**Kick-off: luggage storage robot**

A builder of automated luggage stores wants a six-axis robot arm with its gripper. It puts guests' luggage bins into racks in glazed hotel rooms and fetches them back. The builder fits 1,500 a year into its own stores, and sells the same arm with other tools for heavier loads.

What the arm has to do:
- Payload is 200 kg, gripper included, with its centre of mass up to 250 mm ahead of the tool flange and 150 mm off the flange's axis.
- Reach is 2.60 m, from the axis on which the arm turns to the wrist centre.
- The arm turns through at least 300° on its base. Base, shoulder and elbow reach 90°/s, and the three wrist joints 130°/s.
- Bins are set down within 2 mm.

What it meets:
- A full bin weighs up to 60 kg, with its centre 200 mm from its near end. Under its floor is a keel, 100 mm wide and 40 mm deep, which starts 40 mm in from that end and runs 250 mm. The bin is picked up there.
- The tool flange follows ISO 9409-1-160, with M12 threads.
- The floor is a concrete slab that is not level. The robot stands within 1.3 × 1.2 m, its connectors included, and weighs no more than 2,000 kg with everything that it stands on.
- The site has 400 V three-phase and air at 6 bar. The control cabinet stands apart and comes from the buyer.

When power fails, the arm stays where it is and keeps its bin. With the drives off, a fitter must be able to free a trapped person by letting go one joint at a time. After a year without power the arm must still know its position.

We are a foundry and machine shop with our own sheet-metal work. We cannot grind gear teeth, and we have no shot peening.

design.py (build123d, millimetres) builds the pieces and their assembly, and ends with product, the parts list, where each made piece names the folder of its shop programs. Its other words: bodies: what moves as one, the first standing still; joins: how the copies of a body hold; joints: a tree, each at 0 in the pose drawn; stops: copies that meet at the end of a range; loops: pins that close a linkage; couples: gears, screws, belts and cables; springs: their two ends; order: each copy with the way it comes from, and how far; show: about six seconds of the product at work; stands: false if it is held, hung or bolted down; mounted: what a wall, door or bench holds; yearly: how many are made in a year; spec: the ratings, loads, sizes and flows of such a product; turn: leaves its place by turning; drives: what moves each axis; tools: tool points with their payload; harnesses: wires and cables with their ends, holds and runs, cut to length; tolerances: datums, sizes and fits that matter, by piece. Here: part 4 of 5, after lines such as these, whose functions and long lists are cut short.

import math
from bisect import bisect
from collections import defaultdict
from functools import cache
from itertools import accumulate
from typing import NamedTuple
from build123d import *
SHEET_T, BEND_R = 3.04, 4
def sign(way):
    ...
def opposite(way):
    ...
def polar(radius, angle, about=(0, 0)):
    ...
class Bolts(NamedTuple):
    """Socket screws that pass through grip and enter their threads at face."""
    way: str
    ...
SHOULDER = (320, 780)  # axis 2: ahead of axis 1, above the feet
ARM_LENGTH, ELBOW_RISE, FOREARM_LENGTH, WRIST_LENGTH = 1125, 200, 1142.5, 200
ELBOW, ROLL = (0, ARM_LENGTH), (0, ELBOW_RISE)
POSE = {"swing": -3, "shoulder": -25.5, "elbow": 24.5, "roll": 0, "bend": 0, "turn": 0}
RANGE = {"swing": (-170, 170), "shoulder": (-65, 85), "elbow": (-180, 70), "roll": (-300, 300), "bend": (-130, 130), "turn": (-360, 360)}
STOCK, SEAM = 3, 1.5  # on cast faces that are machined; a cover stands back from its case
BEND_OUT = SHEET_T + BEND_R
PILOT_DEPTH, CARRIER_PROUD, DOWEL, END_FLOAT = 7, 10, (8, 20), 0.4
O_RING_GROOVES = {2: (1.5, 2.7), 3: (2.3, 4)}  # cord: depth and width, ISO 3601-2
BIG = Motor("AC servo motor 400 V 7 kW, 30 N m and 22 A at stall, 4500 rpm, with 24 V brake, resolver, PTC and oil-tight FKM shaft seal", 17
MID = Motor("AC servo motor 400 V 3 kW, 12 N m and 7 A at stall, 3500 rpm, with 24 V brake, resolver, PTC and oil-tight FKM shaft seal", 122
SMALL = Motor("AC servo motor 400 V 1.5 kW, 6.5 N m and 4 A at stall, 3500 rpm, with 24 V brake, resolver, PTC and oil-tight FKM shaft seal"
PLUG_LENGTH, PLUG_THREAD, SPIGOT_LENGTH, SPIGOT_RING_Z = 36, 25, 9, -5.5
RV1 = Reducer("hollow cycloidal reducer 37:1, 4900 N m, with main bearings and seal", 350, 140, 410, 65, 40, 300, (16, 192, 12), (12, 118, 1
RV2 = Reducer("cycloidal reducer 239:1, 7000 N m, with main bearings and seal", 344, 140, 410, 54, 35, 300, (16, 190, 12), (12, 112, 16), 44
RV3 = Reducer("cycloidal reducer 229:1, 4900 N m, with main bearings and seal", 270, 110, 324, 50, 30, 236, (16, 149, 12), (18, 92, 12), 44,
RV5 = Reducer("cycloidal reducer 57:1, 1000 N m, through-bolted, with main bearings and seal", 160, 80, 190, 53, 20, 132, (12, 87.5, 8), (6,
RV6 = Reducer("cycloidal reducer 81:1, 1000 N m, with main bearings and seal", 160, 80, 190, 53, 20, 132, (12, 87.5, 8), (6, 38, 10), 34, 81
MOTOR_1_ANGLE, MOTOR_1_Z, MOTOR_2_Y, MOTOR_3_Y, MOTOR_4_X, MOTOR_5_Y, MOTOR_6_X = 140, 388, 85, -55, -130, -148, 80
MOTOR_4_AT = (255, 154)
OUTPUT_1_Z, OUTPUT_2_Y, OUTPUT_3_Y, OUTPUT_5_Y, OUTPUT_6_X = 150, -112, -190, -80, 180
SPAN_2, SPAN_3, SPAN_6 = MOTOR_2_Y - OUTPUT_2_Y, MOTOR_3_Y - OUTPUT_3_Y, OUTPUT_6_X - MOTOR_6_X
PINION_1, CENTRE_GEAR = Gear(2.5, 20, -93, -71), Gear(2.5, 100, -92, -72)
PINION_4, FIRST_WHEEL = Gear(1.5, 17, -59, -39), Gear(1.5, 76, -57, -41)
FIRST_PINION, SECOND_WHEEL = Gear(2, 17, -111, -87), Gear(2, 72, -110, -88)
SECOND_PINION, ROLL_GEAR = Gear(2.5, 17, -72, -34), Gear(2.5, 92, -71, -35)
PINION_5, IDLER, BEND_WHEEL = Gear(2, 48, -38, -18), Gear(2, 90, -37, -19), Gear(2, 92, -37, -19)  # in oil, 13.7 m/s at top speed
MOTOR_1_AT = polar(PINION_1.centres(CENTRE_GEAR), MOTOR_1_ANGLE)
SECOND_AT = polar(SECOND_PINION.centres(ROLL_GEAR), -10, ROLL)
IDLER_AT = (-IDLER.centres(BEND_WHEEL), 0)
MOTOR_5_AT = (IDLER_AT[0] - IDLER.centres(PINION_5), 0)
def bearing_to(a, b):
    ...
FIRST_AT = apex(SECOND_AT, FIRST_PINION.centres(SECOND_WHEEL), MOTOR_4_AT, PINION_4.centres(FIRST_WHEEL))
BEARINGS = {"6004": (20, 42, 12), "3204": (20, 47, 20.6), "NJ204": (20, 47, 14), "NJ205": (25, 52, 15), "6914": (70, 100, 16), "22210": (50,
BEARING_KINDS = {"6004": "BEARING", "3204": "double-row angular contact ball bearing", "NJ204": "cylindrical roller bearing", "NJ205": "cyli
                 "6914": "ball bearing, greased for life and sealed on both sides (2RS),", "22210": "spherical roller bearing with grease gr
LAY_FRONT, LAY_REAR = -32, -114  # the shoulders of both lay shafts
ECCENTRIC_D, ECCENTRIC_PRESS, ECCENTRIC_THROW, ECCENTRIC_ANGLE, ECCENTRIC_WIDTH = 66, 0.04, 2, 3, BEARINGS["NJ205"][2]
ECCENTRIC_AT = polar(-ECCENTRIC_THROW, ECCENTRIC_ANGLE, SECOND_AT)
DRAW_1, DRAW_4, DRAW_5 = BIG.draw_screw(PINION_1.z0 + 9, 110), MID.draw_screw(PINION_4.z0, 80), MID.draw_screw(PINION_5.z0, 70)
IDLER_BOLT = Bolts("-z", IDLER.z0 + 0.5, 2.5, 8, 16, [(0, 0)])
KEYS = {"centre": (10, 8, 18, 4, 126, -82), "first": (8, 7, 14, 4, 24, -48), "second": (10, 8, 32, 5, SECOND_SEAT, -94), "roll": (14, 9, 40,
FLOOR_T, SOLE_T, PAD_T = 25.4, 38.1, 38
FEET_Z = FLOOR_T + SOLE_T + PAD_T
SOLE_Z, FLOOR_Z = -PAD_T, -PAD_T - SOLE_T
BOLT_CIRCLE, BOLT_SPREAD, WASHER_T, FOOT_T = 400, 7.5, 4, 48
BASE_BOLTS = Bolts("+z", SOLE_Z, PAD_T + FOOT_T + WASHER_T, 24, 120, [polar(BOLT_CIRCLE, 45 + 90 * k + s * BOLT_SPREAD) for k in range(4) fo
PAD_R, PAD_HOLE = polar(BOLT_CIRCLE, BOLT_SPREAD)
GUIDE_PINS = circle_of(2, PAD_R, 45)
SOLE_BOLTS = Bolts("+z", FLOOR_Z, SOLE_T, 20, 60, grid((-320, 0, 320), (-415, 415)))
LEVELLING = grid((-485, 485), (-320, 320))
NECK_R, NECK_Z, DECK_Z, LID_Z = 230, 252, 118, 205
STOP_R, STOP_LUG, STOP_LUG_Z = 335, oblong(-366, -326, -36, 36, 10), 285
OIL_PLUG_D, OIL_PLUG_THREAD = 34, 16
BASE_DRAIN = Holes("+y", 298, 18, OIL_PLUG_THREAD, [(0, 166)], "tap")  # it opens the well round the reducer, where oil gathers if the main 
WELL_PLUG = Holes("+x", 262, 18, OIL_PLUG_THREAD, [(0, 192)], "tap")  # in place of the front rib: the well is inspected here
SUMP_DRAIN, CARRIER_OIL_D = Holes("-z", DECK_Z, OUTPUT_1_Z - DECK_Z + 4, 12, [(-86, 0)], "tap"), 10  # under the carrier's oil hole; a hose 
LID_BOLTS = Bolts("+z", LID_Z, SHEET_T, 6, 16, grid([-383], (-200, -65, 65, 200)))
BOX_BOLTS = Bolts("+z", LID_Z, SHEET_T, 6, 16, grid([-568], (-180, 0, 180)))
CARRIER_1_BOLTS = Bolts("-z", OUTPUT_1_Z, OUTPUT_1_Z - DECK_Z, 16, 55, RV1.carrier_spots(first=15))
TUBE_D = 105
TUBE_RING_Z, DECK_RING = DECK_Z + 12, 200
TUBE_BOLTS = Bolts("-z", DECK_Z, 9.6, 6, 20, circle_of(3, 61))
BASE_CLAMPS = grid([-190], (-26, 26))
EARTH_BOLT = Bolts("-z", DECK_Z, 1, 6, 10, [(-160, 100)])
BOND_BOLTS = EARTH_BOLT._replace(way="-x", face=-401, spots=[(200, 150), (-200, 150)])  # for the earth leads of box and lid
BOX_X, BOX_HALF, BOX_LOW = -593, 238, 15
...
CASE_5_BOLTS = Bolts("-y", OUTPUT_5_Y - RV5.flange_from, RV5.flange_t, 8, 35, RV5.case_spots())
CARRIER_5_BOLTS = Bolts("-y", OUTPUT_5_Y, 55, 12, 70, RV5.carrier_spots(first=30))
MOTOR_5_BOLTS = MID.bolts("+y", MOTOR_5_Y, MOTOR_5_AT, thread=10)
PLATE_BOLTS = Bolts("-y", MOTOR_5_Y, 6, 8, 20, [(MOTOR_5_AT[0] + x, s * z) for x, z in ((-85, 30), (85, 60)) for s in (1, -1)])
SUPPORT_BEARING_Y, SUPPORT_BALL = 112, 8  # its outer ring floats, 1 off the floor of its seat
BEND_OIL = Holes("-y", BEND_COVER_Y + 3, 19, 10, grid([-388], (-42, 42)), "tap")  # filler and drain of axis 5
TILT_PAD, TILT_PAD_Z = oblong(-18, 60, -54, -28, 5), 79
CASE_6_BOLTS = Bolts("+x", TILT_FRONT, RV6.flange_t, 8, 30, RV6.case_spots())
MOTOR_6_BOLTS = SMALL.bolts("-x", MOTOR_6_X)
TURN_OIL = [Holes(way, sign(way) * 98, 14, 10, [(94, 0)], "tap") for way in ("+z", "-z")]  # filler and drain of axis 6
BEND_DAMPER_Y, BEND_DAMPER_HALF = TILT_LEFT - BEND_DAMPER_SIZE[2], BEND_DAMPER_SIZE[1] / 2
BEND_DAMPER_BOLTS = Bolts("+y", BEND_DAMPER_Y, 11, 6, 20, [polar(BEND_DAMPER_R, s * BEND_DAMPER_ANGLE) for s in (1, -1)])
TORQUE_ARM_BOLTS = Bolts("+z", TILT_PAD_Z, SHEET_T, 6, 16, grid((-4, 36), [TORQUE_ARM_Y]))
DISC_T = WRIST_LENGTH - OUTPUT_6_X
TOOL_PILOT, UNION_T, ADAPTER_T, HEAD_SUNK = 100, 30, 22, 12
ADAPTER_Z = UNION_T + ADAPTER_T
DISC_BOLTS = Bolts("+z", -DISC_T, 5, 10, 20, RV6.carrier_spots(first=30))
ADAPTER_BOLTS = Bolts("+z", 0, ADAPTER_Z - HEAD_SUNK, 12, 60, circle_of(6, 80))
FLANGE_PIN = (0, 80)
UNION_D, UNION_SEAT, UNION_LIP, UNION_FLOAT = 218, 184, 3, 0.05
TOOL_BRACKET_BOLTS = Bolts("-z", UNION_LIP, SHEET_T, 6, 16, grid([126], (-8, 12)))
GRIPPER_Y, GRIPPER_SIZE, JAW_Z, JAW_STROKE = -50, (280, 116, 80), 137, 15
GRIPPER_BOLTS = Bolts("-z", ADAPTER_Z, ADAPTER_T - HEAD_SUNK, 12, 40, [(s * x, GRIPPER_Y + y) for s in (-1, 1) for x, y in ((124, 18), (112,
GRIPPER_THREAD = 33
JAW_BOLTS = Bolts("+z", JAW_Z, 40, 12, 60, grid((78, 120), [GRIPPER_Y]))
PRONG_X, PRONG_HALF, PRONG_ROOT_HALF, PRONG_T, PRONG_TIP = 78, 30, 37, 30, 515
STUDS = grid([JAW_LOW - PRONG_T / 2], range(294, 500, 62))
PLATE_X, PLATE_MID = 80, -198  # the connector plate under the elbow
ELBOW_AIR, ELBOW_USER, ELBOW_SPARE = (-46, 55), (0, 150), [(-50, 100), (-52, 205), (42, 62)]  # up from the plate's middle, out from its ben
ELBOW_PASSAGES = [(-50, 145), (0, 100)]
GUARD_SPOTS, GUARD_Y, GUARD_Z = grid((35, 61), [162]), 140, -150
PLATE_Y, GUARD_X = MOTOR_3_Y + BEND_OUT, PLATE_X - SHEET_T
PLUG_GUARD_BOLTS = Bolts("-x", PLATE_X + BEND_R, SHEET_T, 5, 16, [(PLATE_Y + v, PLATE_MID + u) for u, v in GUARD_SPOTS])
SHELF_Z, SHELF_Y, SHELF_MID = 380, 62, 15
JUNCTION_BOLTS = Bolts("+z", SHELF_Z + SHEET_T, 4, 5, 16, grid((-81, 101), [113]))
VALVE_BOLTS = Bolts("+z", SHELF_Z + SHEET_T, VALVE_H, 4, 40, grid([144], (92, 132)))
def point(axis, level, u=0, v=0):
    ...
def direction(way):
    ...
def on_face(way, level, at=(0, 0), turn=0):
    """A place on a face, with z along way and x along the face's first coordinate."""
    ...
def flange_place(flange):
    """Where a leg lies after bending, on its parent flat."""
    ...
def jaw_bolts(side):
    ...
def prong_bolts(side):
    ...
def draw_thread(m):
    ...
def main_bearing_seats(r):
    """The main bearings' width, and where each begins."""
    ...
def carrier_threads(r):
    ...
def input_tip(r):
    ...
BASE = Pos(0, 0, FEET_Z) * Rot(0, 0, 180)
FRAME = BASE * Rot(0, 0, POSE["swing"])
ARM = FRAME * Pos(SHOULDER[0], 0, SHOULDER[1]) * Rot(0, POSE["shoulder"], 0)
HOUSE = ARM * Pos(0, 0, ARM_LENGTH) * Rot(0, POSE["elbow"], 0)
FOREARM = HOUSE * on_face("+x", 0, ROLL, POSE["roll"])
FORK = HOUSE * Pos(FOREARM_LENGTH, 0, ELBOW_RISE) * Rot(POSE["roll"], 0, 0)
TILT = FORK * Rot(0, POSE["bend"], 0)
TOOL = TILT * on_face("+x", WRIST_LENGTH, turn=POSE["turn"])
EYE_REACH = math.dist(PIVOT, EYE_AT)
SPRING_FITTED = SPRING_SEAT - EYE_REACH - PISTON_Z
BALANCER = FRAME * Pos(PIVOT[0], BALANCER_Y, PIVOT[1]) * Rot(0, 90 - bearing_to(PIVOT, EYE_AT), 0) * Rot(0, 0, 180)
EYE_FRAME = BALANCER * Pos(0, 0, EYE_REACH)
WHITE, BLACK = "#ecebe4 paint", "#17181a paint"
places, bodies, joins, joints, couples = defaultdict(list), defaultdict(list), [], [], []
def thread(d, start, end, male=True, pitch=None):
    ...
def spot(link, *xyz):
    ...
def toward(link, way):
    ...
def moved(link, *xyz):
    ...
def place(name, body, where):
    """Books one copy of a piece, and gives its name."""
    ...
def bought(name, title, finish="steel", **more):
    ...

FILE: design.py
def put(copies, link=None, way=None, travel=60):
    step = {"put": [copies] if isinstance(copies, str) else list(copies)}
    return step | ({"from": toward(link, way), "travel": travel} if way else {})


def fit(name, body, where, way=None, travel=60, into=(), by="press"):
    """Books a copy and gives its step; way is in the piece's own frame."""
    copy = place(name, body, where)
    joins.extend([copy, other, by] for other in into)
    return put(copy, where, way, travel)


def group(name, steps, link, way, travel):
    return [{"group": name, "steps": steps}, put("@" + name, link, way, travel)]


def screws(bolts, body, link, finish="zinc steel"):
    size = f"M{bolts.size}x{bolts.length}"
    more = {"threads": [thread(24, 0, -bolts.length)], "material": "steel"} if bolts.size == 24 else {}
    name = bought("Screw " + size, f"socket cap screw {size} 8.8" if more else "ISO4762 " + size, "blackened steel" if bolts.size >= 16 else finish, **more)
    return put([place(name, body, link * on_face(bolts.way, bolts.head, at)) for at in bolts.spots], link, bolts.way, bolts.length + 2)


def bolted(bolts, body, link):
    """Screws through a sheet, with lock nuts behind it."""
    nut, back = bought(f"Lock nut M{bolts.size}", f"ISO10511 M{bolts.size}", "zinc steel"), opposite(bolts.way)
    return [screws(bolts, body, link), put([place(nut, body, link * on_face(back, bolts.face + sign(back) * SHEET_T, at)) for at in bolts.spots], link, back, 12)]


def one_by_one(step):
    return [step | {"put": [copy]} for copy in step["put"]]


def dowels(d, length, body, link, way, floor, spots, into):
    name = bought(f"Dowel {d}x{length}", f"ISO2338 {d}x{length}")
    return [fit(name, body, link * on_face(way, floor, at), "+z", length, [into]) for at in spots]


def diamond_pin(body, link, way, floor, at, into, about=(0, 0)):
    """It only clocks a piece about the pilot or round dowel that centres it."""
    name = bought("Diamond pin", f"locating pin {DOWEL[0]} x {DOWEL[1]}, hardened, with a round press shank and a diamond head", material="steel")
    return fit(name, body, link * Plane(point(way, floor, *at), point(way, 0, *at) - point(way, 0, *about), direction(way)).location, "+z", DOWEL[1], [into])


def cover_pins(body, link, way, floor, spots, into):
    return [*dowels(*DOWEL, body, link, way, floor, spots[:1], into), diamond_pin(body, link, way, floor, spots[1], into, spots[0])]


def bearing(size, where, inner, outer, way, travel=50):
    """inner, outer: the body of each ring, and the copy that it is pressed to, if any."""
    rings = [place(bought(f"Bearing {size} {side}", f"{BEARING_KINDS[size]} {size}", material="steel"), seat[0], where) for side, seat in (("inner", inner), ("outer", outer))]
    joins.extend([copy, seat[1], "press"] for copy, seat in zip(rings, (inner, outer)) if seat[1])  # an outer ring that stands still is a push fit in H7, held by shoulders or a circlip
    return put(rings, where, way, travel)


def seal(bore, outside, width, body, where, way, into):
    return fit(bought(f"Seal {bore}x{outside}x{width}", f"rotary shaft seal {bore} x {outside} x {width}, NBR", "black rubber", material="rubber NBR"), body, where, way, 70, [into])


def o_ring(bore, cord, body, where, way, travel):
    size = f"{bore:.0f}x{cord}"
    return fit(bought("O-ring " + size, "ORING " + size, "black rubber", material="rubber NBR"), body, where, way, travel)


def pilot_ring(seat, cord, body, where, way="-z", travel=60):
    return o_ring(seat - 2 * O_RING_GROOVES[cord][0], cord, body, where, way, travel)


def oil_plugs(holes, body, link):
    return [fit("Oil plug" if holes.d == OIL_PLUG_THREAD else "Flush plug", body, link * on_face(holes.way, holes.top, at), "+z", 30) for at in holes.spots]


def key(name, body, shaft):
    width, height, length, depth, d, middle = KEYS[name]
    return fit(bought(f"Key {width}x{height}x{length}", f"parallel key DIN6885 A {width} x {height} x {length}", material="steel C45"), body, shaft * Pos(d / 2 - depth, 0, middle), "+x", 8)


def hinge(name, on, where, moves=None):
    joints.append({"name": name, "type": "hinge", "on": on, "moves": moves or name, "at": spot(where), "axis": toward(where, "+z")})
    if name in RANGE:
        joints[-1]["range"] = [end - POSE[name] for end in RANGE[name]]


def geared(follows, drive, ratio, between, **more):
    couples.append({"follows": follows, "drive": drive, "ratio": ratio, "between": between, **more})


def meshing(turn, gear, at, other, other_at):
    """How far other is turned when it meshes with gear."""
    line = bearing_to(at, other_at)
    return line + 180 + (180 + (line - turn) * gear.teeth) / other.teeth


MOTORS = {"Large motor": BIG, "Medium motor": MID, "Small motor": SMALL}
REDUCERS = {"Swing reducer": RV1, "Shoulder reducer": RV2, "Elbow reducer": RV3, "Bend reducer": RV5, "Wrist reducer": RV6}
motor_parts, motor_seats, sockets = {}, {}, {}


def motor(axis, size, body, where, rotor_place):
    """Books a motor's parts and its rotor's hinge; the rotor is the last copy."""
    m, rotor = MOTORS[size], f"rotor {axis}"
    socket = thread(m.socket, (m.body / 2 + 6, 0, m.socket_z), (m.body / 2 - 5, 0, m.socket_z), False, 1.5)
    parts = [("housing", WHITE, 0.2, {"threads": [socket], "material": "aluminium"}), ("cover", WHITE, 0.02, {"material": "aluminium"}), ("bearing", "steel", 0.009, {}),
             ("seal", "black rubber", 0.001, {"material": "rubber FKM"}),
             ("brake", "blackened steel", 0.15, {}), ("resolver", "brass", 0.01, {}), ("stator", "copper", 0.39, {}), ("rotor", "steel", 0.22, {"threads": [thread(*draw_thread(m), False)]})]
    motor_parts[axis] = [place(bought(f"{size} {part}", m.title, finish, grams=round(1000 * m.kg * share), **more), *((rotor, rotor_place) if part == "rotor" else (body, where))) for part, finish, share, more in parts]
    sockets[axis] = (body, where * on_face("+x", m.body / 2 + 6, (0, m.socket_z)))
    motor_seats[axis] = (m, body, where)
    hinge(rotor, body, where)
    return motor_parts[axis]


def spigot_ring(axis):
    m, body, where = motor_seats[axis]
    return pilot_ring(m.spigot, 2, body, where * Pos(0, 0, SPIGOT_RING_Z))


def case_ring(r, body, where):
    return pilot_ring(r.body, r.ring[0], body, where * Pos(0, 0, r.ring[1]), "+z" if r is RV5 else "-z")


def with_pinion(axis, name, rotor_place, screw):
    """The bench work on a motor: its O-ring, its pinion and the draw screw."""
    return [put(motor_parts[axis]), spigot_ring(axis), fit(name, f"rotor {axis}", rotor_place, "-z", 45, motor_parts[axis][-1:]), screws(screw, f"rotor {axis}", rotor_place)]


def with_input_gear(axis, gear, r, span, length):
    """The same with the input gear that comes loose with a reducer."""
    m, _, where = motor_seats[axis]
    joins.append([gear, motor_parts[axis][-1], "press"])
    return [put(motor_parts[axis]), spigot_ring(axis), put(gear, where, "-z", 45), screws(m.draw_screw(-span - input_tip(r), length), f"rotor {axis}", where)]


def reducer(size, case, carrier, driven, input_name, input_kg):
    """case, carrier, driven: the body and place of each; the carrier and the input are the last two copies."""
    r = REDUCERS[size]
    spots, d, depth = carrier_threads(r)

    def part(name, finish, share, **more):
        return bought(name, r.title, finish, grams=round(1000 * r.kg * share), **more)

    return [place(part(size + " case", "#8f8c84 paint", 0.34), *case), place(part(size + " seal", "black rubber", 0.002, material="rubber NBR"), *case),
            *(place(part(size + " bearing", "steel", 0.04), case[0], case[1] * Pos(0, 0, z)) for z in main_bearing_seats(r)[1]),
            place(part(size + " carrier", "steel", 0.578 - input_kg / r.kg, threads=[thread(d, (*at, 0), (*at, -depth), False) for at in spots]), *carrier), place(part(input_name, "steel", input_kg / r.kg), *driven)]


# ---------------------------------------------------------------- assembly: floor plates, base and axis 1
# Screws at reducers, forearm and tool are grade 12.9, and all without a lock nut take thread locker.
# All six gearboxes run in oil. The two gear covers, the motor plate, the oil plugs and the screws that reach the oil lie on liquid sealant, which isn't drawn
floor_steps = [
    fit("Floor plate", "base", BASE * Pos(0, 0, -FEET_Z)), *(fit("Sole plate", "base", BASE * on_face("+z", FLOOR_Z, turn=a), "+z") for a in (0, 180)),
    screws(SOLE_BOLTS, "base", BASE),
    *(step for k, at in enumerate(LEVELLING, 1) for step in group(f"levelling screw {k}", [
        screws(Bolts("+z", FLOOR_Z, 110 - FLOOR_T, 20, 110, [at]), "base", BASE), fit(bought("Nut M20", "ISO4032 M20", "blackened steel"), "base", BASE * Pos(*at, FLOOR_Z), "-z")], BASE, "+z", 30)),
    *(fit("Foot pad", "base", BASE * on_face("+z", SOLE_Z, polar(PAD_R, a), a), "+z") for a in (45, 225, 135, 315)),
    *(step for k, at in enumerate(GUIDE_PINS) for step in dowels(16, 40, "base", BASE, "+z", -20, [at], f"Foot pad-{k + 1}"))]
CENTRE_SHAFT = FRAME * Pos(0, 0, MOTOR_1_Z)
ROTOR_1 = FRAME * on_face("+z", MOTOR_1_Z, MOTOR_1_AT, meshing(0, CENTRE_GEAR, (0, 0), PINION_1, MOTOR_1_AT))
OUTPUT_1 = on_face("-z", OUTPUT_1_Z)
hinge("swing", "base", BASE * Pos(0, 0, OUTPUT_1_Z), "frame")
hinge("centre gear", "frame", CENTRE_SHAFT)
reducer_1 = reducer("Swing reducer", ("frame", FRAME * OUTPUT_1), ("base", BASE * OUTPUT_1), ("centre gear", FRAME * OUTPUT_1), "Centre sleeve", 4.7)
motor_1 = motor(1, "Large motor", "frame", FRAME * on_face("+z", MOTOR_1_Z, MOTOR_1_AT, MOTOR_1_ANGLE - 90), ROTOR_1)
geared("centre gear", "swing", -RV1.ratio, reducer_1[:-3:-1], unit=True)
geared("rotor 1", "centre gear", -CENTRE_GEAR.teeth / PINION_1.teeth, ["Swing pinion-1", "Centre gear-1"])
bought("Oil plug", "screw plug M16 with sealing ring", "blackened steel", material="steel", threads=[thread(OIL_PLUG_THREAD, 0, -14)])
bought("Flush plug", "headless screw plug M10, coated with thread sealant", WHITE, material="steel", threads=[thread(10, -1, -11)])
DRAIN_ELBOW_AT = BASE * on_face("-z", DECK_Z, SUMP_DRAIN.spots[0])
column_steps = [
    fit("Frame", "frame", FRAME), seal(TUBE_D, 125, 12, "frame", FRAME * Pos(0, 0, GEAR_ROOM_Z), "-z", "Frame-1"),
    *group("swing gearing", [put(reducer_1), case_ring(RV1, "frame", FRAME * OUTPUT_1), key("centre", "centre gear", CENTRE_SHAFT), fit("Centre gear", "centre gear", CENTRE_SHAFT, "+z", 30, reducer_1[-1:])], FRAME, "-z", 100),
    screws(CASE_1_BOLTS, "frame", FRAME),
    fit("Stop pin", "frame", FRAME * Pos(STOP_R, 0), "-z", 90), fit(bought("Set screw", "ISO4026 M10x20"), "frame", FRAME * on_face("+x", STOP_R + STOP_PIN.outside[-1][0] / 2 + 20, (0, PIN_CAP[1])), "+z"),
    o_ring(DECK_RING, 3, "base", BASE * Pos(0, 0, OUTPUT_1_Z + O_RING_GROOVES[3][0] / 2), "-z", 20),
    *group("foot", [fit("Base", "base", BASE), diamond_pin("base", BASE, "+z", OUTPUT_1_Z - DOWEL[1] / 2, RV1.pin, "Base-1")], BASE, "-z", 160), screws(CARRIER_1_BOLTS, "base", BASE),
    *group("liner", [fit("Cable tube", "base", BASE), pilot_ring(TUBE_D, 3, "base", BASE * Pos(0, 0, TUBE_RING_Z), "+z", 240)], BASE, "-z", 360),
    *(fit(bought("Washer M6", "ISO7089 M6", "zinc steel"), "base", BASE * on_face("+z", TUBE_BOLTS.head, at), "-z", 10) for at in TUBE_BOLTS.spots), screws(TUBE_BOLTS, "base", BASE),
    fit(bought("Earth screw", f"ISO4762 M6x{EARTH_BOLT.length}", "zinc steel"), "base", BASE * on_face("-z", EARTH_BOLT.head, EARTH_BOLT.spots[0]), "+z", 12),
    fit(bought("Drain elbow", "swivel elbow fitting M12 for 10 mm hose, with sealing ring", "chrome", material="brass", threads=[thread(SUMP_DRAIN.d, 0, -10)]), "base", DRAIN_ELBOW_AT, "+z", 20),
    *group("swing motor", with_pinion(1, "Swing pinion", ROTOR_1, DRAW_1), FRAME, "+z", 120), screws(MOTOR_1_BOLTS, "frame", FRAME),
    fit("Oil plug", "frame", FRAME * on_face("+y", FRAME_OIL_Y, FRAME_OIL), "+z", 30), *oil_plugs(FRAME_FILLER, "frame", FRAME), *oil_plugs(BASE_DRAIN, "base", BASE), *oil_plugs(WELL_PLUG, "base", BASE),
    fit(bought("Vent plug", "membrane vent plug M12, IP67", "black plastic", material="PA6", threads=[thread(RECESS_VENT.d, 0, -10)]), "frame", FRAME * on_face("+x", RECESS_VENT.top, RECESS_VENT.spots[0]), "+z", 20)]
# The robot is built and wired on a stand that leaves the base open from below, and meets its floor plates on site
site_steps = [*group("floor plates", floor_steps, BASE, "-z", 100),
              *(fit(bought("Washer M24", "washer 25 x 44 x 4, hardened", "blackened steel", material="steel"), "base", BASE * Pos(*at, FOOT_T), "+z") for at in BASE_BOLTS.spots), *one_by_one(screws(BASE_BOLTS, "base", BASE))]

# ---------------------------------------------------------------- assembly: axis 2 and the balancer
OUTPUT_2 = FRAME * on_face("-y", OUTPUT_2_Y, SHOULDER)
hinge("shoulder", "frame", ARM * on_face("+y", OUTPUT_2_Y), "lower arm")
reducer_2 = reducer("Shoulder reducer", ("frame", OUTPUT_2), ("lower arm", ARM * on_face("-y", OUTPUT_2_Y)), ("rotor 2", OUTPUT_2), "Shoulder input gear", 0.7)
motor_2 = motor(2, "Large motor", "frame", FRAME * on_face("+y", MOTOR_2_Y, SHOULDER, 180), FRAME * on_face("+y", MOTOR_2_Y, SHOULDER))
geared("rotor 2", "shoulder", RV2.ratio, reducer_2[:-3:-1], unit=True)
bought("Shoulder damper", "buffer 46 x 46 x 40, polyurethane on a steel core", WHITE, material="steel", grams=300)
bought("Elbow damper", "buffer 46 x 46 x 40, polyurethane on a steel core", WHITE, material="steel", grams=300)
bought("Arm pad", "buffer 56 x 44 x 18, polyurethane on a steel core", "black rubber", material="steel", grams=150)
HUB_BRACKETS = [ARM * on_face("-y", floor + STOCK, (x, z - s * BRACKET_BACK), 90 - 90 * s) for ((x, z), _, _, floor, _), s in zip(HUBS, (1, -1))]
shoulder_steps = [
    *group("shoulder gearing", [put(reducer_2[:-1]), case_ring(RV2, "frame", OUTPUT_2)], FRAME, "-y", 170), screws(CASE_2_BOLTS, "frame", FRAME),
    *group("arm", [fit("Lower arm", "lower arm", ARM),
                   *(diamond_pin("lower arm", ARM, "+y", face - DOWEL[1] / 2, *r.pin_spots(at), "Lower arm-1", at) for r, (at, face, *_) in zip((RV2, RV3), HUBS)),
                   *(fit(name, "lower arm", ARM * on_face("+y", floor, polar(r, a, axis), -a), "+z") for name, (axis, r, angles, floor) in zip(("Shoulder damper", "Elbow damper"), DAMPER_SEATS) for a in angles),
                   *(screws(bolts, "lower arm", ARM) for bolts in DAMPER_BOLTS),
                   fit("Arm pad", "lower arm", ARM * on_face("+x", ARM_PAD_BOLTS.face, ARM_PAD_BOLTS.spots[0]), "+z"), screws(ARM_PAD_BOLTS, "lower arm", ARM)], FRAME, "-y", 100),
    screws(CARRIER_2_BOLTS, "lower arm", ARM), *group("shoulder motor", with_input_gear(2, reducer_2[-1], RV2, SPAN_2, 110), FRAME, "+y", 160), screws(MOTOR_2_BOLTS, "frame", FRAME), *oil_plugs(CHEEK_TAPS, "frame", FRAME), *oil_plugs(CHEEK_DRAIN, "frame", FRAME)]
hinge("balancer", "frame", FRAME * on_face("+y", BALANCER_Y, PIVOT))
EYE_MISS = math.dist(PIVOT, SHOULDER) - math.hypot(*EYE) - EYE_REACH  # the rod's innermost place
joints.append({"name": "rod", "type": "slide", "on": "balancer", "moves": "rod", "at": spot(EYE_FRAME), "axis": toward(EYE_FRAME, "+z"), "range": [round(EYE_MISS - 1), round(EYE_MISS + 250)]})
bought("Pivot bush", "sealed plain bearing 40 x 47 x 20, PTFE-lined", "bronze", material="bronze")

bought("Rod wiper", f"rod wiper {ROD_D} x {WIPER_D} x 7/10, polyurethane scraper lip in a steel case", "black rubber", material="TPU")
bought("Grease nipple", "funnel grease nipple DIN 3405 M8", "zinc steel", material="steel", threads=[thread(NIPPLE_THREAD, 0, -6)])
SIDES = ("+y", "-y")
# A press holds the piston against the springs while the eye is screwed on, and a jack in place of the end cap until the pins are in; the order leaves both out
balancer_steps = [
    *group("spring unit", [
        fit("Balancer drum", "balancer", BALANCER), fit("Guide bush", "balancer", BALANCER, "+z", 190, ["Balancer drum-1"]),
        fit("Rod wiper", "balancer", BALANCER * Pos(0, 0, WIPER_Z), "+z", 70, ["Balancer drum-1"]), fit("Grease nipple", "balancer", BALANCER * GREASE_WAY * Pos(0, 0, NIPPLE_REACH), "+z", 20),
        *(fit("Pivot bush", "balancer", BALANCER * on_face(way, sign(way) * (TRUNNION_Y - 20)), "+z", 30, ["Balancer drum-1"]) for way in SIDES),
        *(fit(name, "balancer", BALANCER * Pos(0, 0, SPRING_SEAT - SPRING_FITTED), "-z", 500) for name in SPRINGS),
        *group("plunger", [fit("Piston rod", "rod", EYE_FRAME), fit("Piston", "rod", EYE_FRAME * Pos(0, 0, PISTON_Z), "-z", 40)], EYE_FRAME, "-z", 600),
        fit("Rod eye", "rod", EYE_FRAME, "+z"), fit("Grease nipple", "rod", EYE_FRAME * on_face("+x", EYE_R), "+z", 20),
        bearing("22210", EYE_FRAME * on_face("+y", -11.5), ("lower arm", "Eye pin-1"), ("rod", "Rod eye-1"), "+z"),
        fit(bought("Circlip", "bore circlip DIN 472 90 x 3", "blackened steel", material="spring steel"), "rod", EYE_FRAME * on_face("+y", 11.5), "+z", 30, ["Rod eye-1"], "snap"),
        fit("End plate", "balancer", BALANCER * Pos(0, 0, END_CAP_BOLTS.face), "-z"), screws(END_PLATE_BOLTS, "balancer", BALANCER),
        fit("End cap", "balancer", BALANCER, "-z"), screws(END_CAP_BOLTS, "balancer", BALANCER),
        *(fit("Eye spacer", "lower arm", EYE_FRAME * on_face(way, 0), "+z") for way in SIDES),
        *(seal(60, outside, 8, "rod", EYE_FRAME * on_face(way, sign(way) * 15), "+z", "Rod eye-1") for way, outside in zip(SIDES, (90, 80)))], BALANCER, "-z", 650),
    *(fit("Pivot pin", "frame", BALANCER * on_face(way, 0), "+z", 70, ["Frame-1"]) for way in SIDES), fit("Eye pin", "lower arm", EYE_FRAME * on_face("+y", 0), "+z", 150, ["Lower arm-1"]),
    fit("Set screw", "lower arm", ARM * on_face("-x", EYE[0] - EYE_PIN.outside[0][0] / 2 - 20, EYE_LOCK.spots[0]), "+z", 40),
    *(fit("Set screw", "frame", FRAME * on_face("+z", PIVOT[1] + PIVOT_PIN.outside[1][0] / 2 + 20, at), "+z", 40) for at in PIVOT_LOCKS.spots), *oil_plugs(PIVOT_LOCKS, "frame", FRAME),
    *(fit(bought("Pivot plug", "ISO4026 M16x16", WHITE), "frame", BALANCER * on_face(way, sign(way) * PIVOT_PULLER.top), "+z", 20) for way in SIDES)]

# ---------------------------------------------------------------- assembly: arm house, axes 3 and 4
SECOND_TURN = meshing(POSE["roll"], ROLL_GEAR, ROLL, SECOND_PINION, SECOND_AT)
FIRST_TURN = meshing(SECOND_TURN, SECOND_WHEEL, SECOND_AT, FIRST_PINION, FIRST_AT)
ROLL_SHAFT, SECOND, FIRST, ROTOR_4 = (HOUSE * on_face("+x", MOTOR_4_X, at, turn) for at, turn in (
    (ROLL, POSE["roll"]), (SECOND_AT, SECOND_TURN), (FIRST_AT, FIRST_TURN), (MOTOR_4_AT, meshing(FIRST_TURN, FIRST_WHEEL, FIRST_AT, PINION_4, MOTOR_4_AT))))
OUTPUT_3 = HOUSE * on_face("-y", OUTPUT_3_Y)
hinge("elbow", "lower arm", HOUSE * on_face("+y", OUTPUT_3_Y), "arm house")
hinge("roll", "arm house", FOREARM, "forearm")
hinge("second shaft", "arm house", SECOND)
hinge("first shaft", "arm house", FIRST)
reducer_3 = reducer("Elbow reducer", ("arm house", OUTPUT_3), ("lower arm", ARM * on_face("-y", OUTPUT_3_Y, ELBOW)), ("rotor 3", OUTPUT_3), "Elbow input gear", 0.33)
motor_3 = motor(3, "Large motor", "arm house", HOUSE * on_face("+y", MOTOR_3_Y), HOUSE * on_face("+y", MOTOR_3_Y))
motor_4 = motor(4, "Medium motor", "arm house", HOUSE * on_face("+x", MOTOR_4_X, MOTOR_4_AT, -90), ROTOR_4)
geared("rotor 3", "elbow", -RV3.ratio, reducer_3[:-3:-1], unit=True)
geared("second shaft", "roll", -ROLL_GEAR.teeth / SECOND_PINION.teeth, ["Second shaft-1", "Roll gear-1"])
geared("first shaft", "second shaft", -SECOND_WHEEL.teeth / FIRST_PINION.teeth, ["First shaft-1", "Second wheel-1"])
geared("rotor 4", "first shaft", -FIRST_WHEEL.teeth / PINION_4.teeth, ["Roll pinion-1", "First wheel-1"])
bought("Shaft nut", "slotted shaft nut M90 x 2 with locking insert", material="steel", threads=[thread(90, 0, 16, False, 2)])
LAY_SHAFTS = [(FIRST, "NJ204", ("first shaft", "First shaft-1"), "Arm house-1", "Gear cover-1"), (SECOND, "NJ205", ("second shaft", "Second shaft-1"), "Eccentric bush-1", "Eccentric bush-2")]


def eccentric(way, shoulder, into):
    return fit("Eccentric bush", "arm house", HOUSE * on_face(way, MOTOR_4_X + shoulder - sign(way) * ECCENTRIC_WIDTH, ECCENTRIC_AT, sign(way) * ECCENTRIC_ANGLE), "+z", 80, [into])


house_steps = [
    *group("upper arm", [
        fit("Arm house", "arm house", HOUSE), eccentric("-x", LAY_FRONT, "Arm house-1"),
        bearing("32026", FOREARM * Pos(0, 0, FRONT_BEARING_X), ("forearm", "Forearm shaft-1"), ("arm house", "Arm house-1"), "+z", 90),
        seal(180, 210, 15, "arm house", FOREARM * Pos(0, 0, FRONT_SEAL_X), "+z", "Arm house-1"), fit("Forearm shaft", "forearm", FOREARM, "+z", 580),
        fit("Preload ring", "forearm", FOREARM, "-z", 180), bearing("32020", FOREARM * Pos(0, 0, REAR_BEARING_X), ("forearm", "Forearm shaft-1"), ("arm house", "Arm house-1"), "-z", 170),
        *(bearing(size, shaft * Pos(0, 0, LAY_FRONT), inner, ("arm house", front), "-z", 80) for shaft, size, inner, front, _ in LAY_SHAFTS),
        key("roll", "forearm", ROLL_SHAFT), fit("Roll gear", "forearm", ROLL_SHAFT, "-z", 140, ["Forearm shaft-1"]), fit("Shaft nut", "forearm", FOREARM * Pos(0, 0, NUT_Z - 16), "-z", 100),
        *group("first stage", [fit("First shaft", "first shaft", FIRST), key("first", "first shaft", FIRST), fit("First wheel", "first shaft", FIRST, "+z", 50, ["First shaft-1"])], FIRST, "-z", 90),
        *group("second stage", [fit("Second shaft", "second shaft", SECOND), key("second", "second shaft", SECOND), fit("Second wheel", "second shaft", SECOND, "-z", 50, ["Second shaft-1"])], SECOND, "-z", 140),
        *(bearing(size, shaft * Pos(0, 0, LAY_REAR - BEARINGS[size][2]), inner, ("arm house", rear), "-z") for shaft, size, inner, _, rear in LAY_SHAFTS),
        *cover_pins("arm house", HOUSE, "-x", CASE_X + 10, GEAR_COVER_PINS, "Arm house-1"),
        *group("gear lid", [fit("Gear cover", "arm house", HOUSE), eccentric("+x", LAY_REAR - END_FLOAT, "Gear cover-1")], HOUSE, "-x", 90), screws(GEAR_COVER_BOLTS, "arm house", HOUSE),
        seal(85, 110, 12, "arm house", FOREARM * Pos(0, 0, GEAR_COVER_X), "-z", "Gear cover-1"),
        *group("elbow gearing", [put(reducer_3[:-1]), case_ring(RV3, "arm house", OUTPUT_3)], HOUSE, "-y", 110), screws(CASE_3_BOLTS, "arm house", HOUSE)], HOUSE, "+y", 100),
    screws(CARRIER_3_BOLTS, "lower arm", ARM), *group("elbow motor", with_input_gear(3, reducer_3[-1], RV3, SPAN_3, 70), HOUSE, "+y", 220), screws(MOTOR_3_BOLTS, "arm house", HOUSE),
    *group("roll motor", with_pinion(4, "Roll pinion", ROTOR_4, DRAW_4), HOUSE, "+x", 80), screws(MOTOR_4_BOLTS, "arm house", HOUSE),
    *oil_plugs(ELBOW_OIL, "arm house", HOUSE), *oil_plugs(HOUSE_OIL, "arm house", HOUSE), *oil_plugs(COVER_OIL, "arm house", HOUSE),
    diamond_pin("forearm", FOREARM, "+z", SHAFT_END - DOWEL[1] / 2, *SHAFT_PIN, "Forearm shaft-1"), fit("Forearm tube", "forearm", FOREARM, "+z"), screws(SHAFT_BOLTS, "forearm", FOREARM) | {"travel": 420},
    diamond_pin("forearm", FOREARM, "+z", WRIST_FACE - DOWEL[1] / 2, *WRIST_PIN, "Forearm tube-1"),
    *(step for where, bolts in zip(HUB_BRACKETS, HUB_BRACKET_BOLTS) for step in (fit("Cable bracket", "lower arm", where, "+z", 230), screws(bolts, "lower arm", ARM)))]

# ---------------------------------------------------------------- assembly: wrist, axes 5 and 6
IDLER_TURN = meshing(0, BEND_WHEEL, (0, 0), IDLER, IDLER_AT)
BEND_INPUT, IDLER_SHAFT, ROTOR_5 = (FORK * on_face("+y", MOTOR_5_Y, at, turn) for at, turn in (((0, 0), 0), (IDLER_AT, IDLER_TURN), (MOTOR_5_AT, meshing(IDLER_TURN, IDLER, IDLER_AT, PINION_5, MOTOR_5_AT))))
OUTPUT_5, OUTPUT_6 = on_face("+y", OUTPUT_5_Y), TILT * on_face("+x", OUTPUT_6_X)
hinge("bend", "forearm", FORK * OUTPUT_5, "tilt")
hinge("turn", "tilt", OUTPUT_6, "tool")
hinge("bend input", "forearm", BEND_INPUT)
hinge("idler", "forearm", IDLER_SHAFT)
reducer_5 = reducer("Bend reducer", ("forearm", FORK * OUTPUT_5), ("tilt", TILT * OUTPUT_5), ("bend input", FORK * OUTPUT_5), "Bend input gear", 0.44)
reducer_6 = reducer("Wrist reducer", ("tilt", OUTPUT_6), ("tool", TOOL * Pos(0, 0, -DISC_T)), ("rotor 6", OUTPUT_6), "Turn input gear", 0.22)
motor_5 = motor(5, "Medium motor", "forearm", FORK * on_face("+y", MOTOR_5_Y, MOTOR_5_AT, 180), ROTOR_5)
motor_6 = motor(6, "Small motor", "tilt", TILT * on_face("-x", MOTOR_6_X), TILT * on_face("-x", MOTOR_6_X))
geared("bend input", "bend", RV5.ratio, reducer_5[:-3:-1], unit=True)
geared("idler", "bend input", -BEND_WHEEL.teeth / IDLER.teeth, ["Idler-1", "Bend wheel-1"])
geared("rotor 5", "idler", -IDLER.teeth / PINION_5.teeth, ["Bend pinion-1", "Idler-1"])
geared("rotor 6", "turn", -RV6.ratio, reducer_6[:-3:-1], unit=True)
bought("Bend damper", "buffer 28 x 24 x 22, polyurethane on a steel core", WHITE, material="steel", grams=50)
wrist_steps = [
    *group("wrist", [
        fit("Wrist fork", "forearm", FORK),
        *group("hand", [fit("Tilt housing", "tilt", TILT), diamond_pin("tilt", TILT, "-y", OUTPUT_5_Y + DOWEL[1] / 2, RV5.pin, "Tilt housing-1"),
                        *(fit("Bend damper", "tilt", TILT * on_face("+y", BEND_DAMPER_Y, at, -bearing_to((0, 0), at)), "+z") for at in BEND_DAMPER_BOLTS.spots), screws(BEND_DAMPER_BOLTS, "tilt", TILT),
                        *group("turn gearing", [put(reducer_6[:-1]), case_ring(RV6, "tilt", OUTPUT_6)], TILT, "+x", 70), screws(CASE_6_BOLTS, "tilt", TILT),
                        *group("turn motor", with_input_gear(6, reducer_6[-1], RV6, SPAN_6, 70), TILT, "-x", 220), screws(MOTOR_6_BOLTS, "tilt", TILT), *(step for plug in TURN_OIL for step in oil_plugs(plug, "tilt", TILT)),
                        *group("flange", [fit("Tool disc", "tool", TOOL), diamond_pin("tool", TOOL, "-z", DOWEL[1] / 2 - DISC_T, RV6.pin, "Tool disc-1")], TOOL, "+z", 60), screws(DISC_BOLTS, "tool", TOOL)], FORK, "+x", 260),
        *group("bend gearing", [put(reducer_5), case_ring(RV5, "forearm", FORK * OUTPUT_5)], FORK, "-y", 110), screws(CASE_5_BOLTS, "forearm", FORK), screws(CARRIER_5_BOLTS, "tilt", TILT),
        bearing("6914", FORK * on_face("+y", SUPPORT_BEARING_Y), ("tilt", "Support shaft-1"), ("forearm", None), "+z"), fit("Support shaft", "tilt", TILT * on_face("+y", 0), "+z", 100, ["Tilt housing-1"]),
        *group("bend motor", [*with_pinion(5, "Bend pinion", ROTOR_5, DRAW_5), fit("Motor plate", "forearm", FORK, "-y"), screws(MOTOR_5_BOLTS, "forearm", FORK)], FORK, "-y", 280),
        screws(PLATE_BOLTS, "forearm", FORK), fit("Idler pin", "forearm", IDLER_SHAFT, "-z", 50, ["Wrist fork-1"]),
        *group("idler wheel", [fit("Idler", "idler", IDLER_SHAFT), bearing("3204", IDLER_SHAFT * Pos(0, 0, IDLER.z0), ("forearm", "Idler pin-1"), ("idler", "Idler-1"), "-z"),
                               fit(bought("Idler circlip", "bore circlip DIN 472 47 x 1.75", "blackened steel", material="spring steel"), "idler", IDLER_SHAFT * on_face("-z", IDLER.z0), "+z", 20, ["Idler-1"], "snap")], FORK, "-y", 40),
        fit(bought("Washer M8", "large washer ISO 7093, 8.4 x 24 x 2", "zinc steel", material="steel"), "forearm", IDLER_SHAFT * on_face("-z", IDLER.z0), "+z", 20), screws(IDLER_BOLT, "forearm", IDLER_SHAFT),
        *group("bend stage", [fit("Bend shaft", "bend input", BEND_INPUT, into=reducer_5[-1:]), key("bend", "bend input", BEND_INPUT), fit("Bend wheel", "bend input", BEND_INPUT, "-z", 50, ["Bend shaft-1"]),
                              bearing("6004", BEND_INPUT * Pos(0, 0, -52), ("bend input", "Bend shaft-1"), ("forearm", None), "-z")], FORK, "-y", 60),
        *cover_pins("forearm", FORK, "-y", FORK_RIGHT + 10, BEND_COVER_PINS, "Wrist fork-1"), fit("Bend cover", "forearm", FORK, "-y"), screws(BEND_COVER_BOLTS, "forearm", FORK),
        *oil_plugs(BEND_OIL, "forearm", FORK)], FORK, "+x", 60),
    *one_by_one(screws(WRIST_BOLTS, "forearm", FOREARM))]

# ---------------------------------------------------------------- assembly: gripper
GRIPPER_TITLE = "parallel gripper 280 with double-acting pneumatic cylinder, 15 mm a jaw, 6000 N at 6 bar, with spring lock and jaw sensor"
GRIPPER = TOOL * Pos(0, GRIPPER_Y)
HANDS = {"Left": 1, "Right": -1}
bought("Gripper body", GRIPPER_TITLE, "#77745f paint", material="aluminium", grams=11500, threads=[thread(12, (x, y - GRIPPER_Y, ADAPTER_Z), (x, y - GRIPPER_Y, ADAPTER_Z + GRIPPER_THREAD), False) for x, y in GRIPPER_BOLTS.spots])
bought("Base jaw", GRIPPER_TITLE, "blackened steel", material="steel", grams=1400, threads=[thread(12, (x, 0, JAW_Z), (x, 0, JAW_Z - 26), False) for x, _ in JAW_BOLTS.spots])
joints += [{"name": f"{hand.lower()} jaw", "type": "slide", "on": "tool", "moves": f"{hand.lower()} jaw", "at": spot(GRIPPER, 0, 0, JAW_Z), "axis": toward(TOOL, (side, 0, 0)), "range": [0, JAW_STROKE]} for hand, side in HANDS.items()]
gripper = [place("Gripper body", "tool", GRIPPER), *(place("Base jaw", f"{hand.lower()} jaw", GRIPPER * Rot(0, 0, 90 - 90 * side)) for hand, side in HANDS.items())]
UNION_TITLE = "rotary feed-through for an ISO 9409-1-160 flange, two air passages G1/8 for 10 bar, four slip rings 60 V 1 A on M8 sockets"
UNION = TILT * on_face("+x", WRIST_LENGTH)
bought("Rotary union shaft", UNION_TITLE, "aluminium", material="aluminium", grams=2400)
bought("Rotary union ring", UNION_TITLE, "aluminium", material="aluminium", grams=1100, threads=[thread(6, (*at, UNION_LIP), (*at, UNION_LIP + 16), False) for at in TOOL_BRACKET_BOLTS.spots])
TOOL_BRACKET_AT = UNION * on_face("-z", UNION_LIP, turn=180)
tool_steps = [fit("Torque arm", "tilt", TILT * Pos(0, 0, TILT_PAD_Z), "+z"), screws(TORQUE_ARM_BOLTS, "tilt", TILT),
              *dowels(12, 24, "tool", TOOL, "+z", -12, [FLANGE_PIN], "Tool disc-1"), fit("Centring ring", "tool", TOOL, "+z"),
              *group("feed-through", [put([place("Rotary union shaft", "tool", TOOL), place("Rotary union ring", "tilt", UNION)]), *dowels(12, 24, "tool", TOOL, "+z", UNION_T - 12, [FLANGE_PIN], "Rotary union shaft-1"),
                                      fit("Tool bracket", "tilt", TOOL_BRACKET_AT, "+z"), screws(TOOL_BRACKET_BOLTS, "tilt", UNION)], TOOL, "+z", 90),
              fit("Adapter plate", "tool", TOOL, "+z"), screws(ADAPTER_BOLTS, "tool", TOOL), put(gripper, TOOL, "+z"),
              *({"put": [copy], "path": [moved(TOOL, 0, 0, -56), moved(TOOL, x, -60, 0)]} for copy, (x, _) in zip(screws(GRIPPER_BOLTS, "tool", TOOL)["put"], GRIPPER_BOLTS.spots))]
for hand, side in HANDS.items():
    jaw, prong, inward = f"{hand.lower()} jaw", TOOL * Pos(side * PRONG_X, 0), "-x" if side > 0 else "+x"
    tool_steps += [fit(f"{hand} jaw", jaw, TOOL, "+z"), screws(jaw_bolts(side), jaw, TOOL),
                   *group(f"{hand.lower()} finger", [fit(f"{hand} prong", jaw, prong), *(fit("Grip stud", jaw, prong * on_face(inward, -side * PRONG_HALF, at), "+z", 20, [f"{hand} prong-1"], "glue") for at in STUDS)], TOOL, "-y", 40),
                   screws(prong_bolts(side), jaw, TOOL)]

# ---------------------------------------------------------------- assembly: boards, sockets and brackets
SOCKET_OUT, SOCKET_IN = 26, 16
for name, title in (("Bulkhead socket", "M23 bulkhead feed-through, 12 poles"), ("Bulkhead union", "self-sealing bulkhead coupling for 1/2 inch air hose"), ("Drain coupling", "self-sealing bulkhead coupling for 10 mm oil hose")):
    bought(name, title, "chrome", material="brass", threads=[thread(PLUG_THREAD, 0, -SOCKET_IN, pitch=1.5)])
bought("Panel nut", "panel nut M25 x 1.5", "chrome", material="brass", threads=[thread(PLUG_THREAD, 0, 5, False, 1.5)])


def bulkhead(name, body, where):
    return [fit(name, body, where, "+z", 30), fit("Panel nut", body, where * Pos(0, 0, -SHEET_T - 5), "-z", 20)]


def earth_stud(where):
    """A screw from outside, a toothed nut on the bare patch inside, and a lock nut over the lead's ring."""
    return [fit(bought("Earth stud", "ISO4762 M6x20", "zinc steel"), "base", where * on_face("-z", -SHEET_T), "+z", 25),
            fit(bought("Earth nut", "serrated flange nut DIN 6923 M6", "zinc steel", material="steel", threads=[thread(6, 0, EARTH_NUT_H, False)]), "base", where, "+z", 20),
            fit(bought("Lock nut M6", "ISO10511 M6", "zinc steel"), "base", where * Pos(0, 0, EARTH_NUT_H + EARTH_BOLT.grip), "+z", 15)]


def standoffs(height, floor, spots, travel):
    name = bought(f"Standoff {height}", f"hexagon standoff M4 x {height}, male and female", "brass", material="brass", threads=[thread(4, 0, -7), thread(4, height, height - 9, False)])
    return put([place(name, "frame", FRAME * on_face("+y", floor, s)) for s in spots], FRAME, "+y", travel)


def board(name, size, at, level):
    spots = board_holes(size, at)
    return [standoffs(level - RECESS_Y, RECESS_Y, spots, 140), fit(name, "frame", FRAME * on_face("+y", level, at), "+z", 120),
            screws(Bolts("+y", level, BOARD_T, 4, 8, spots), "frame", FRAME)]


ELBOW_BRACKET_AT, MAST_AT = HOUSE * on_face("-y", MOTOR_3_Y + SHEET_T), FRAME * on_face("-y", PIVOT_FACES["-y"])
TAIL_BRACKET_AT = HOUSE * on_face("-x", GEAR_COVER_X, (0, ELBOW_RISE - TAIL_POST - BEND_OUT), 180)
BASE_PORTS = {name: BASE * on_face("-x", BOX_X, at) for name, at in (("power", POWER_AT), ("signal", SIGNAL_AT), ("user", USER_AT), ("air", AIR_AT), ("oil", OIL_AT))}
ELBOW_PORTS = {name: HOUSE * on_face("+x", PLATE_X + BEND_OUT, (PLATE_Y + v, PLATE_MID + u)) for name, (u, v) in (("air", ELBOW_AIR), ("user", ELBOW_USER))}
GROMMETS = {bore: HOUSE * on_face("+x", PLATE_X + BEND_R, (PLATE_Y + v, PLATE_MID + u)) for bore, (u, v) in zip((20, 12), ELBOW_PASSAGES)}
SHELF_AT = HOUSE * Pos(0, 0, SHELF_Z + SHEET_T)
EARTH_STUDS = {"Box": BASE * on_face("+x", BOX_X + SHEET_T, BOX_STUD_AT), "Lid": BASE * on_face("-z", LID_Z, LID_STUD_AT)}
fitting_steps = [
    *(fit("Earth screw", "base", BASE * on_face("-x", BOND_BOLTS.head, at), "+z", 12) for at in BOND_BOLTS.spots),
    *group("rear box", [fit("Connector box", "base", BASE * on_face("+x", BOX_X)),
                        fit(bought("Power socket", "heavy-duty modular bulkhead socket 16 B, 500 V, 12 poles of 40 A and 20 of 16 A, with a leading PE contact bonded to its housing", "grey paint", material="aluminium", grams=320), "base", BASE_PORTS["power"], "+z"), *bolted(POWER_BOLTS, "base", BASE),
                        *bulkhead("Bulkhead socket", "base", BASE_PORTS["signal"]), *bulkhead("Bulkhead socket", "base", BASE_PORTS["user"]), *bulkhead("Bulkhead union", "base", BASE_PORTS["air"]),
                        *bulkhead("Drain coupling", "base", BASE_PORTS["oil"]), *earth_stud(EARTH_STUDS["Box"])], BASE, "-x", 80), *(screws(bolts, "base", BASE) for bolts in SIDE_BOLTS),
    fit(bought("Cable seal", "split cable entry seal 57 x 18 x 12, for a 56 hole", "black rubber", material="rubber"), "frame", FRAME * on_face("+x", CABLE_SEAL_X, RECESS_HOLE[:2]), into=["Frame-1"])
    | {"path": [moved(FRAME, 40, 0, 0), moved(FRAME, 0, 150, 0)]},  # the hole is as cast, so the seal is also bedded in sealant
    *board("Measurement board", SMB_SIZE, SMB_AT, SMB_Y), *board("Brake board", BRAKE_BOARD_SIZE, BRAKE_BOARD_AT, BRAKE_BOARD_Y),
    fit("Hose bracket", "frame", FRAME * on_face("-y", HOSE_LUG_Y + SHEET_T), "-z", 20), screws(HOSE_BRACKET_BOLTS, "frame", FRAME), fit("Hose mast", "frame", MAST_AT, "+z"), screws(MAST_BOLTS, "frame", FRAME),
    fit("Tail bracket", "arm house", TAIL_BRACKET_AT, "+z"), screws(TAIL_BRACKET_BOLTS, "arm house", HOUSE),
    fit("Elbow bracket", "arm house", ELBOW_BRACKET_AT, "-z"), screws(ELBOW_BRACKET_BOLTS, "arm house", HOUSE),
    *bulkhead("Bulkhead union", "arm house", ELBOW_PORTS["air"]), *bulkhead("Bulkhead socket", "arm house", ELBOW_PORTS["user"]),
    *(fit(bought(f"Grommet {bore}", f"open rubber grommet 25.5 x {bore} for 3 mm sheet", "black rubber", material="rubber"), "arm house", where, "+z", 20, ["Elbow bracket-1"], "snap") for bore, where in GROMMETS.items()),
    fit("Plug guard", "arm house", HOUSE * on_face("-y", GUARD_Y), "-z"), *bolted(PLUG_GUARD_BOLTS, "arm house", HOUSE),
    fit("Shelf", "arm house", HOUSE * Pos(0, 0, HOUSE_TOP), "+z"), screws(SHELF_BOLTS, "arm house", HOUSE),
    fit(bought("Junction box", "CANopen I/O box 24 V, 4 inputs, 4 outputs, IP65, with a 5-pin A-coded M12 and 120 ohm terminator", "#dcdcd8 plastic", material="PC", grams=650), "arm house", SHELF_AT, "+z"), *bolted(JUNCTION_BOLTS, "arm house", HOUSE),
    fit(bought("Air valve", "bistable double-solenoid valve 5/2 with detent, G1/4, 24 V 2 W", "aluminium", material="aluminium", grams=220), "arm house", SHELF_AT, "+z"), *bolted(VALVE_BOLTS, "arm house", HOUSE)]
bought("Battery", "lithium battery pack 7.2 V 2.6 Ah with lead, fused", "blue plastic", material="ABS", grams=60)

closing_steps = [
    *group("rear lid", [fit("Box lid", "base", BASE * Pos(0, 0, LID_Z)), *earth_stud(EARTH_STUDS["Lid"])], BASE, "+z", 60), screws(LID_BOLTS, "base", BASE), screws(BOX_BOLTS, "base", BASE),
    standoffs(BAR_POST, HOSE_BRACKET_BOLTS.head, BAR_BOLTS.spots, 12), fit("Hose bar", "frame", FRAME * on_face("-y", BAR_BOLTS.head), "-z", 20), screws(BAR_BOLTS, "frame", FRAME),
    fit("Cable cover", "forearm", FORK, "+y"), screws(CABLE_COVER_BOLTS, "forearm", FORK),
    fit("Cable cap", "arm house", HOUSE * on_face("-x", GEAR_COVER_X, ROLL, 180), "+z", 100), screws(CAP_BOLTS, "arm house", HOUSE),
    fit("Cover gasket", "frame", FRAME * on_face("-y", COVER_Y + FOAM_SQUEEZED), "-z"),
    *group("cover unit", [fit("Board cover", "frame", FRAME * on_face("-y", COVER_OUT)), fit("Button membrane", "frame", FRAME * on_face("-y", COVER_OUT - SHEET_T), "+z", 20, ["Board cover-1"], "glue")], FRAME, "+y", 60),
    screws(COVER_BOLTS, "frame", FRAME),
    fit(bought("Blanking plug", "blanking plug 20 mm", "black rubber", material="rubber"), "frame", FRAME * on_face("+y", COVER_OUT, SPARE_SOCKET_AT), "+z", 20, ["Board cover-1"]),
    fit("Button guard", "frame", FRAME * on_face("-y", COVER_OUT + SHEET_T), "-z"), screws(GUARD_BOLTS, "frame", FRAME),
    fit("Lid gasket", "frame", FRAME * on_face("-y", COVER_OUT + FOAM_T), "-z"),
    *group("battery unit", [fit("Battery lid", "frame", FRAME * on_face("-y", BATTERY_LID_BOLTS.head)), fit("Battery", "frame", FRAME * on_face("-y", COVER_OUT + FOAM_SQUEEZED, BATTERY_AT), "+z", 20, ["Battery lid-1"], "glue")], FRAME, "+y", 45),  # on a self-adhesive hook-and-loop pad
    screws(BATTERY_LID_BOLTS, "frame", FRAME)]


# ---------------------------------------------------------------- wiring
# The controller stands in a cabinet of its own; its floor cables plug into the base.
#   Motors, 3 x 400 V from six drives: power socket, 4 mm2 to axes 1 to 3 (22 A at stall), 1.5 mm2 to axes 4 and 5 (7 A), 1 mm2 to axis 6 (4 A), each with its earth.
#     Every core of this harness is fine-stranded, in PTFE for 600 V. From socket to plugs they lie greased in a closed polyurethane jacket, in which they slide where an axis twists them.
#   Earth: the power socket's leading contact to a screw of its own in the base, and from two more to the rear box and its lid. Thermistors: one loop from the power socket through all six motors.
#   Brakes, 24 V 3.3 A: RELEASE is their whole supply, and comes through both of the controller's contactors in series; brake board (a fuse and a 47 V clamp for each axis), one pair to each brake.
#     The release buttons have a feed of their own, +24V_SERVICE, which is live only with the cabinet's service key turned.
#   Measurement, 24 V 0.1 A and RS-485: signal socket, measurement board (with its battery), three screened twisted pairs to each resolver; the screens are earthed at the board.
#   Tool, 24 V 1 A and CAN in two screened pairs, air at 6 bar: user socket and union, elbow plate, I/O box and valve, conduit, rotary union, gripper and its jaw sensor.
#     The valve has a coil for each way and stays where it is without power, so the gripper keeps its bin.
#   The cell's stop button opens both contactors: motors and brakes lose their supply, and the springs close the brakes.
MOTOR_AMPS = {1: 12, 2: 18, 3: 18, 4: 7, 5: 7, 6: 4}  # rms over a working cycle
MOTOR_CORES = dict.fromkeys((1, 2, 3), "4 mm2") | {4: "1.5 mm2", 5: "1.5 mm2", 6: "1 mm2"}
CORE = "PTFE flex 600 V"
BRAKE_AMPS = {1: 0.7, 2: 0.7, 3: 0.7, 4: 0.4, 5: 0.4, 6: 0.4}
TRUNK_D, WRIST_BUNDLE_D, HAND_BUNDLE_D, HOSE_D, HOSES_D, CONDUIT_D = 20, 15, 10, 17, 23, 28
CARRIER_POST = 40
ELBOW_LOOPS = [(1000, 560), (780, 440)]  # free length and bow of hoses and trunk: the limper trunk is kept short, so that it can't fall onto the joint
HAND_CLAMP = f"Clamp {HAND_BUNDLE_D} on {CARRIER_POST}-1"  # it goes in last, once the plug of motor 6 is tight
clamp_steps, inner_clamp_steps, loop_steps = [], [], []


def resolver_nets(axis):
    return [f"{winding}_{leg}" for winding in ("EXC", f"SIN{axis}", f"COS{axis}") for leg in "PN"] + ["SCREEN"]


def clamp(bore, post, body, where, steps=clamp_steps, sheet=False, nut_way=()):
    """Books a clamp, with a jam nut behind a sheet, and gives the hold: the bundle runs along x, post above where."""
    name = bought(f"Clamp {bore} on {post}", f"rubber-lined two-piece cable clamp {bore} mm, on a {post} mm post with M6 stud", "zinc steel", material="steel", threads=[thread(6, 0, -8)])
    steps.append(fit(name, body, where, "+z", 12))
    copy = bodies[body][-1]
    if sheet:
        steps.append(fit(bought("Jam nut", "ISO4035 M6", "zinc steel"), body, where * on_face("-z", -SHEET_T)) | {"path": [moved(where, 0, 0, -8), *nut_way]})
    return {"by": copy, "at": spot(where, 0, 0, post), "along": toward(where, "+x")}


def end(copy, by, where, out=0, **more):
    return {"on": copy, "by": by, "at": spot(where, 0, 0, out), "out": toward(where, "+z"), "row": toward(where, "+x"), **more}


def behind(where):
    return where * Rot(180, 0, 0)


def on_leg(where, sheet, k=0):
    """The place of a tapped hole on the outside of a bracket's leg, with x along the leg."""
    flange = sheet.flanges[0]
    hole = where * flange_place(flange) * Pos(*flange.leg.taps[k][:2]) * Rot(0, 0, 90)
    return behind(hole) if flange.angle > 0 else hole * Pos(0, 0, flange.t)


def led(link, *points):
    return [spot(link, *p) for p in points]


def jacketed(*via, cover="sleeve"):
    return {"via": list(via), "cover": cover}


def through_arm(bore, k):
    """The clamps of one of the two bundles that run side by side from the base to the arm house."""
    return {
        "base": clamp(bore, 50, "base", BASE * on_face("-z", DECK_Z, BASE_CLAMPS[k])),
        "shoulder": clamp(bore, CLAMP_POST, "lower arm", on_leg(HUB_BRACKETS[0], CABLE_BRACKET, k), inner_clamp_steps, sheet=True),
        "elbow": clamp(bore, CLAMP_POST, "lower arm", on_leg(HUB_BRACKETS[1], CABLE_BRACKET, 1 - k), inner_clamp_steps, sheet=True),
        "house": clamp(bore, 20, "arm house", HOUSE * on_face("+z", HOUSE_CLAMP_Z, HOUSE_CLAMPS[k], 90))}


def up_the_arm(k):
    x, (length, bow) = CLAMP_PAIR[k], ELBOW_LOOPS[k]
    return ["shoulder", 1230, *led(ARM, (x, -200, 40), (x, -215, 200), (x, -220, 600), (x, -255, 950), (x, -265, 1080)), "elbow",
            length, *led(HOUSE, (x, 80 - bow, 30), (110 + x, -bow, 190), (229 + x, 130 - bow, 345), (229 + x, -200, 364)), "house"]


# Plugs that could reach each other's sockets differ in thread; the lead of motor 1 is 120 too short for motor 2
for name, m, kind, grams in (("Motor plug", BIG, "four power contacts of 30 A", 90), ("Medium motor plug", MID, "four power contacts of 14 A", 60),
                             ("Long motor plug", SMALL, "long coupling sleeve with hexagon, four power contacts of 30 A", 230)):
    bought(name, f"hybrid motor plug M{m.socket}, 630 V: {kind} with leading earth, ten signal contacts and a screen contact", WHITE, material="zinc", grams=grams, threads=[thread(m.socket, 0, -9, pitch=1.5)])
PLUGS = dict.fromkeys((1, 2, 3), ("Motor plug", 12)) | {4: ("Medium motor plug", 12), 5: ("Medium motor plug", 130), 6: ("Long motor plug", 120)}  # with their way in
plug_steps = {axis: fit(name, *sockets[axis], "+z", travel) for axis, (name, travel) in PLUGS.items()}
plugs = {axis: step["put"][0] for axis, step in plug_steps.items()}
wrist_steps[0]["steps"].append(plug_steps[5])
HAND_COIL = [(x, 144 + 2.5 * k, z) for k, (x, z) in enumerate(((0, 62), (44, 44), (62, 0), (44, -44), (0, -62), (-90, -60), (-130, 0), (-90, 60), (0, 62), (44, 44), (62, 0), (36, -48), (-15, -42)))]
CONTACTS = {25: {"by": "M23 15", "amps": 30, "mm2": 4}, 20: {"by": "M17 15"}}  # by the socket's thread
motor_ends = {f"motor {axis}": end(motor_parts[axis][0], where=sockets[axis][1], out=PLUG_LENGTH, drawn=plugs[axis], after=plugs[4 if axis < 5 else 6], **CONTACTS[motor_seats[axis][0].socket]) for axis in MOTOR_AMPS}
SIGNAL_NETS = [("+24V", "red"), ("GND", "blue"), ("RS485_A", "white"), ("RS485_B", "brown"), ("SCREEN", "clear")]
PTC_LOOP = ["power.28", *(f"motor {axis}.{pin}" for axis in MOTOR_AMPS for pin in (14, 15)), "power.29"]
manipulator = {
    "name": "Manipulator", "after": plugs[4],  # before the wrist goes on, so that a hand reaches the clamp in the forearm
    "ends": motor_ends | {
        "power": end("Power socket-1", "heavy-duty 32", behind(BASE_PORTS["power"]), 12, amps=40, mm2=4), "signal": end("Bulkhead socket-1", "M23 12", behind(BASE_PORTS["signal"]), SOCKET_IN),
        "earth": {"on": "Earth screw-1", "by": "ring M6", "at": spot(BASE, *EARTH_BOLT.spots[0], DECK_Z), "out": toward(BASE, (-1, -1, 0)), "row": toward(BASE, "-z"), "after": "Earth screw-1"},
        "link": {"board": "Measurement board-1", "ref": "J1"}, "resolvers 0": {"board": "Measurement board-1", "ref": "J2"},
        "resolvers 1": {"board": "Measurement board-1", "ref": "J3"},  # 24 ways, where J2 has 22
        "brake supply": {"board": "Brake board-1", "ref": "J1"}, "brakes": {"board": "Brake board-1", "ref": "J2"}},
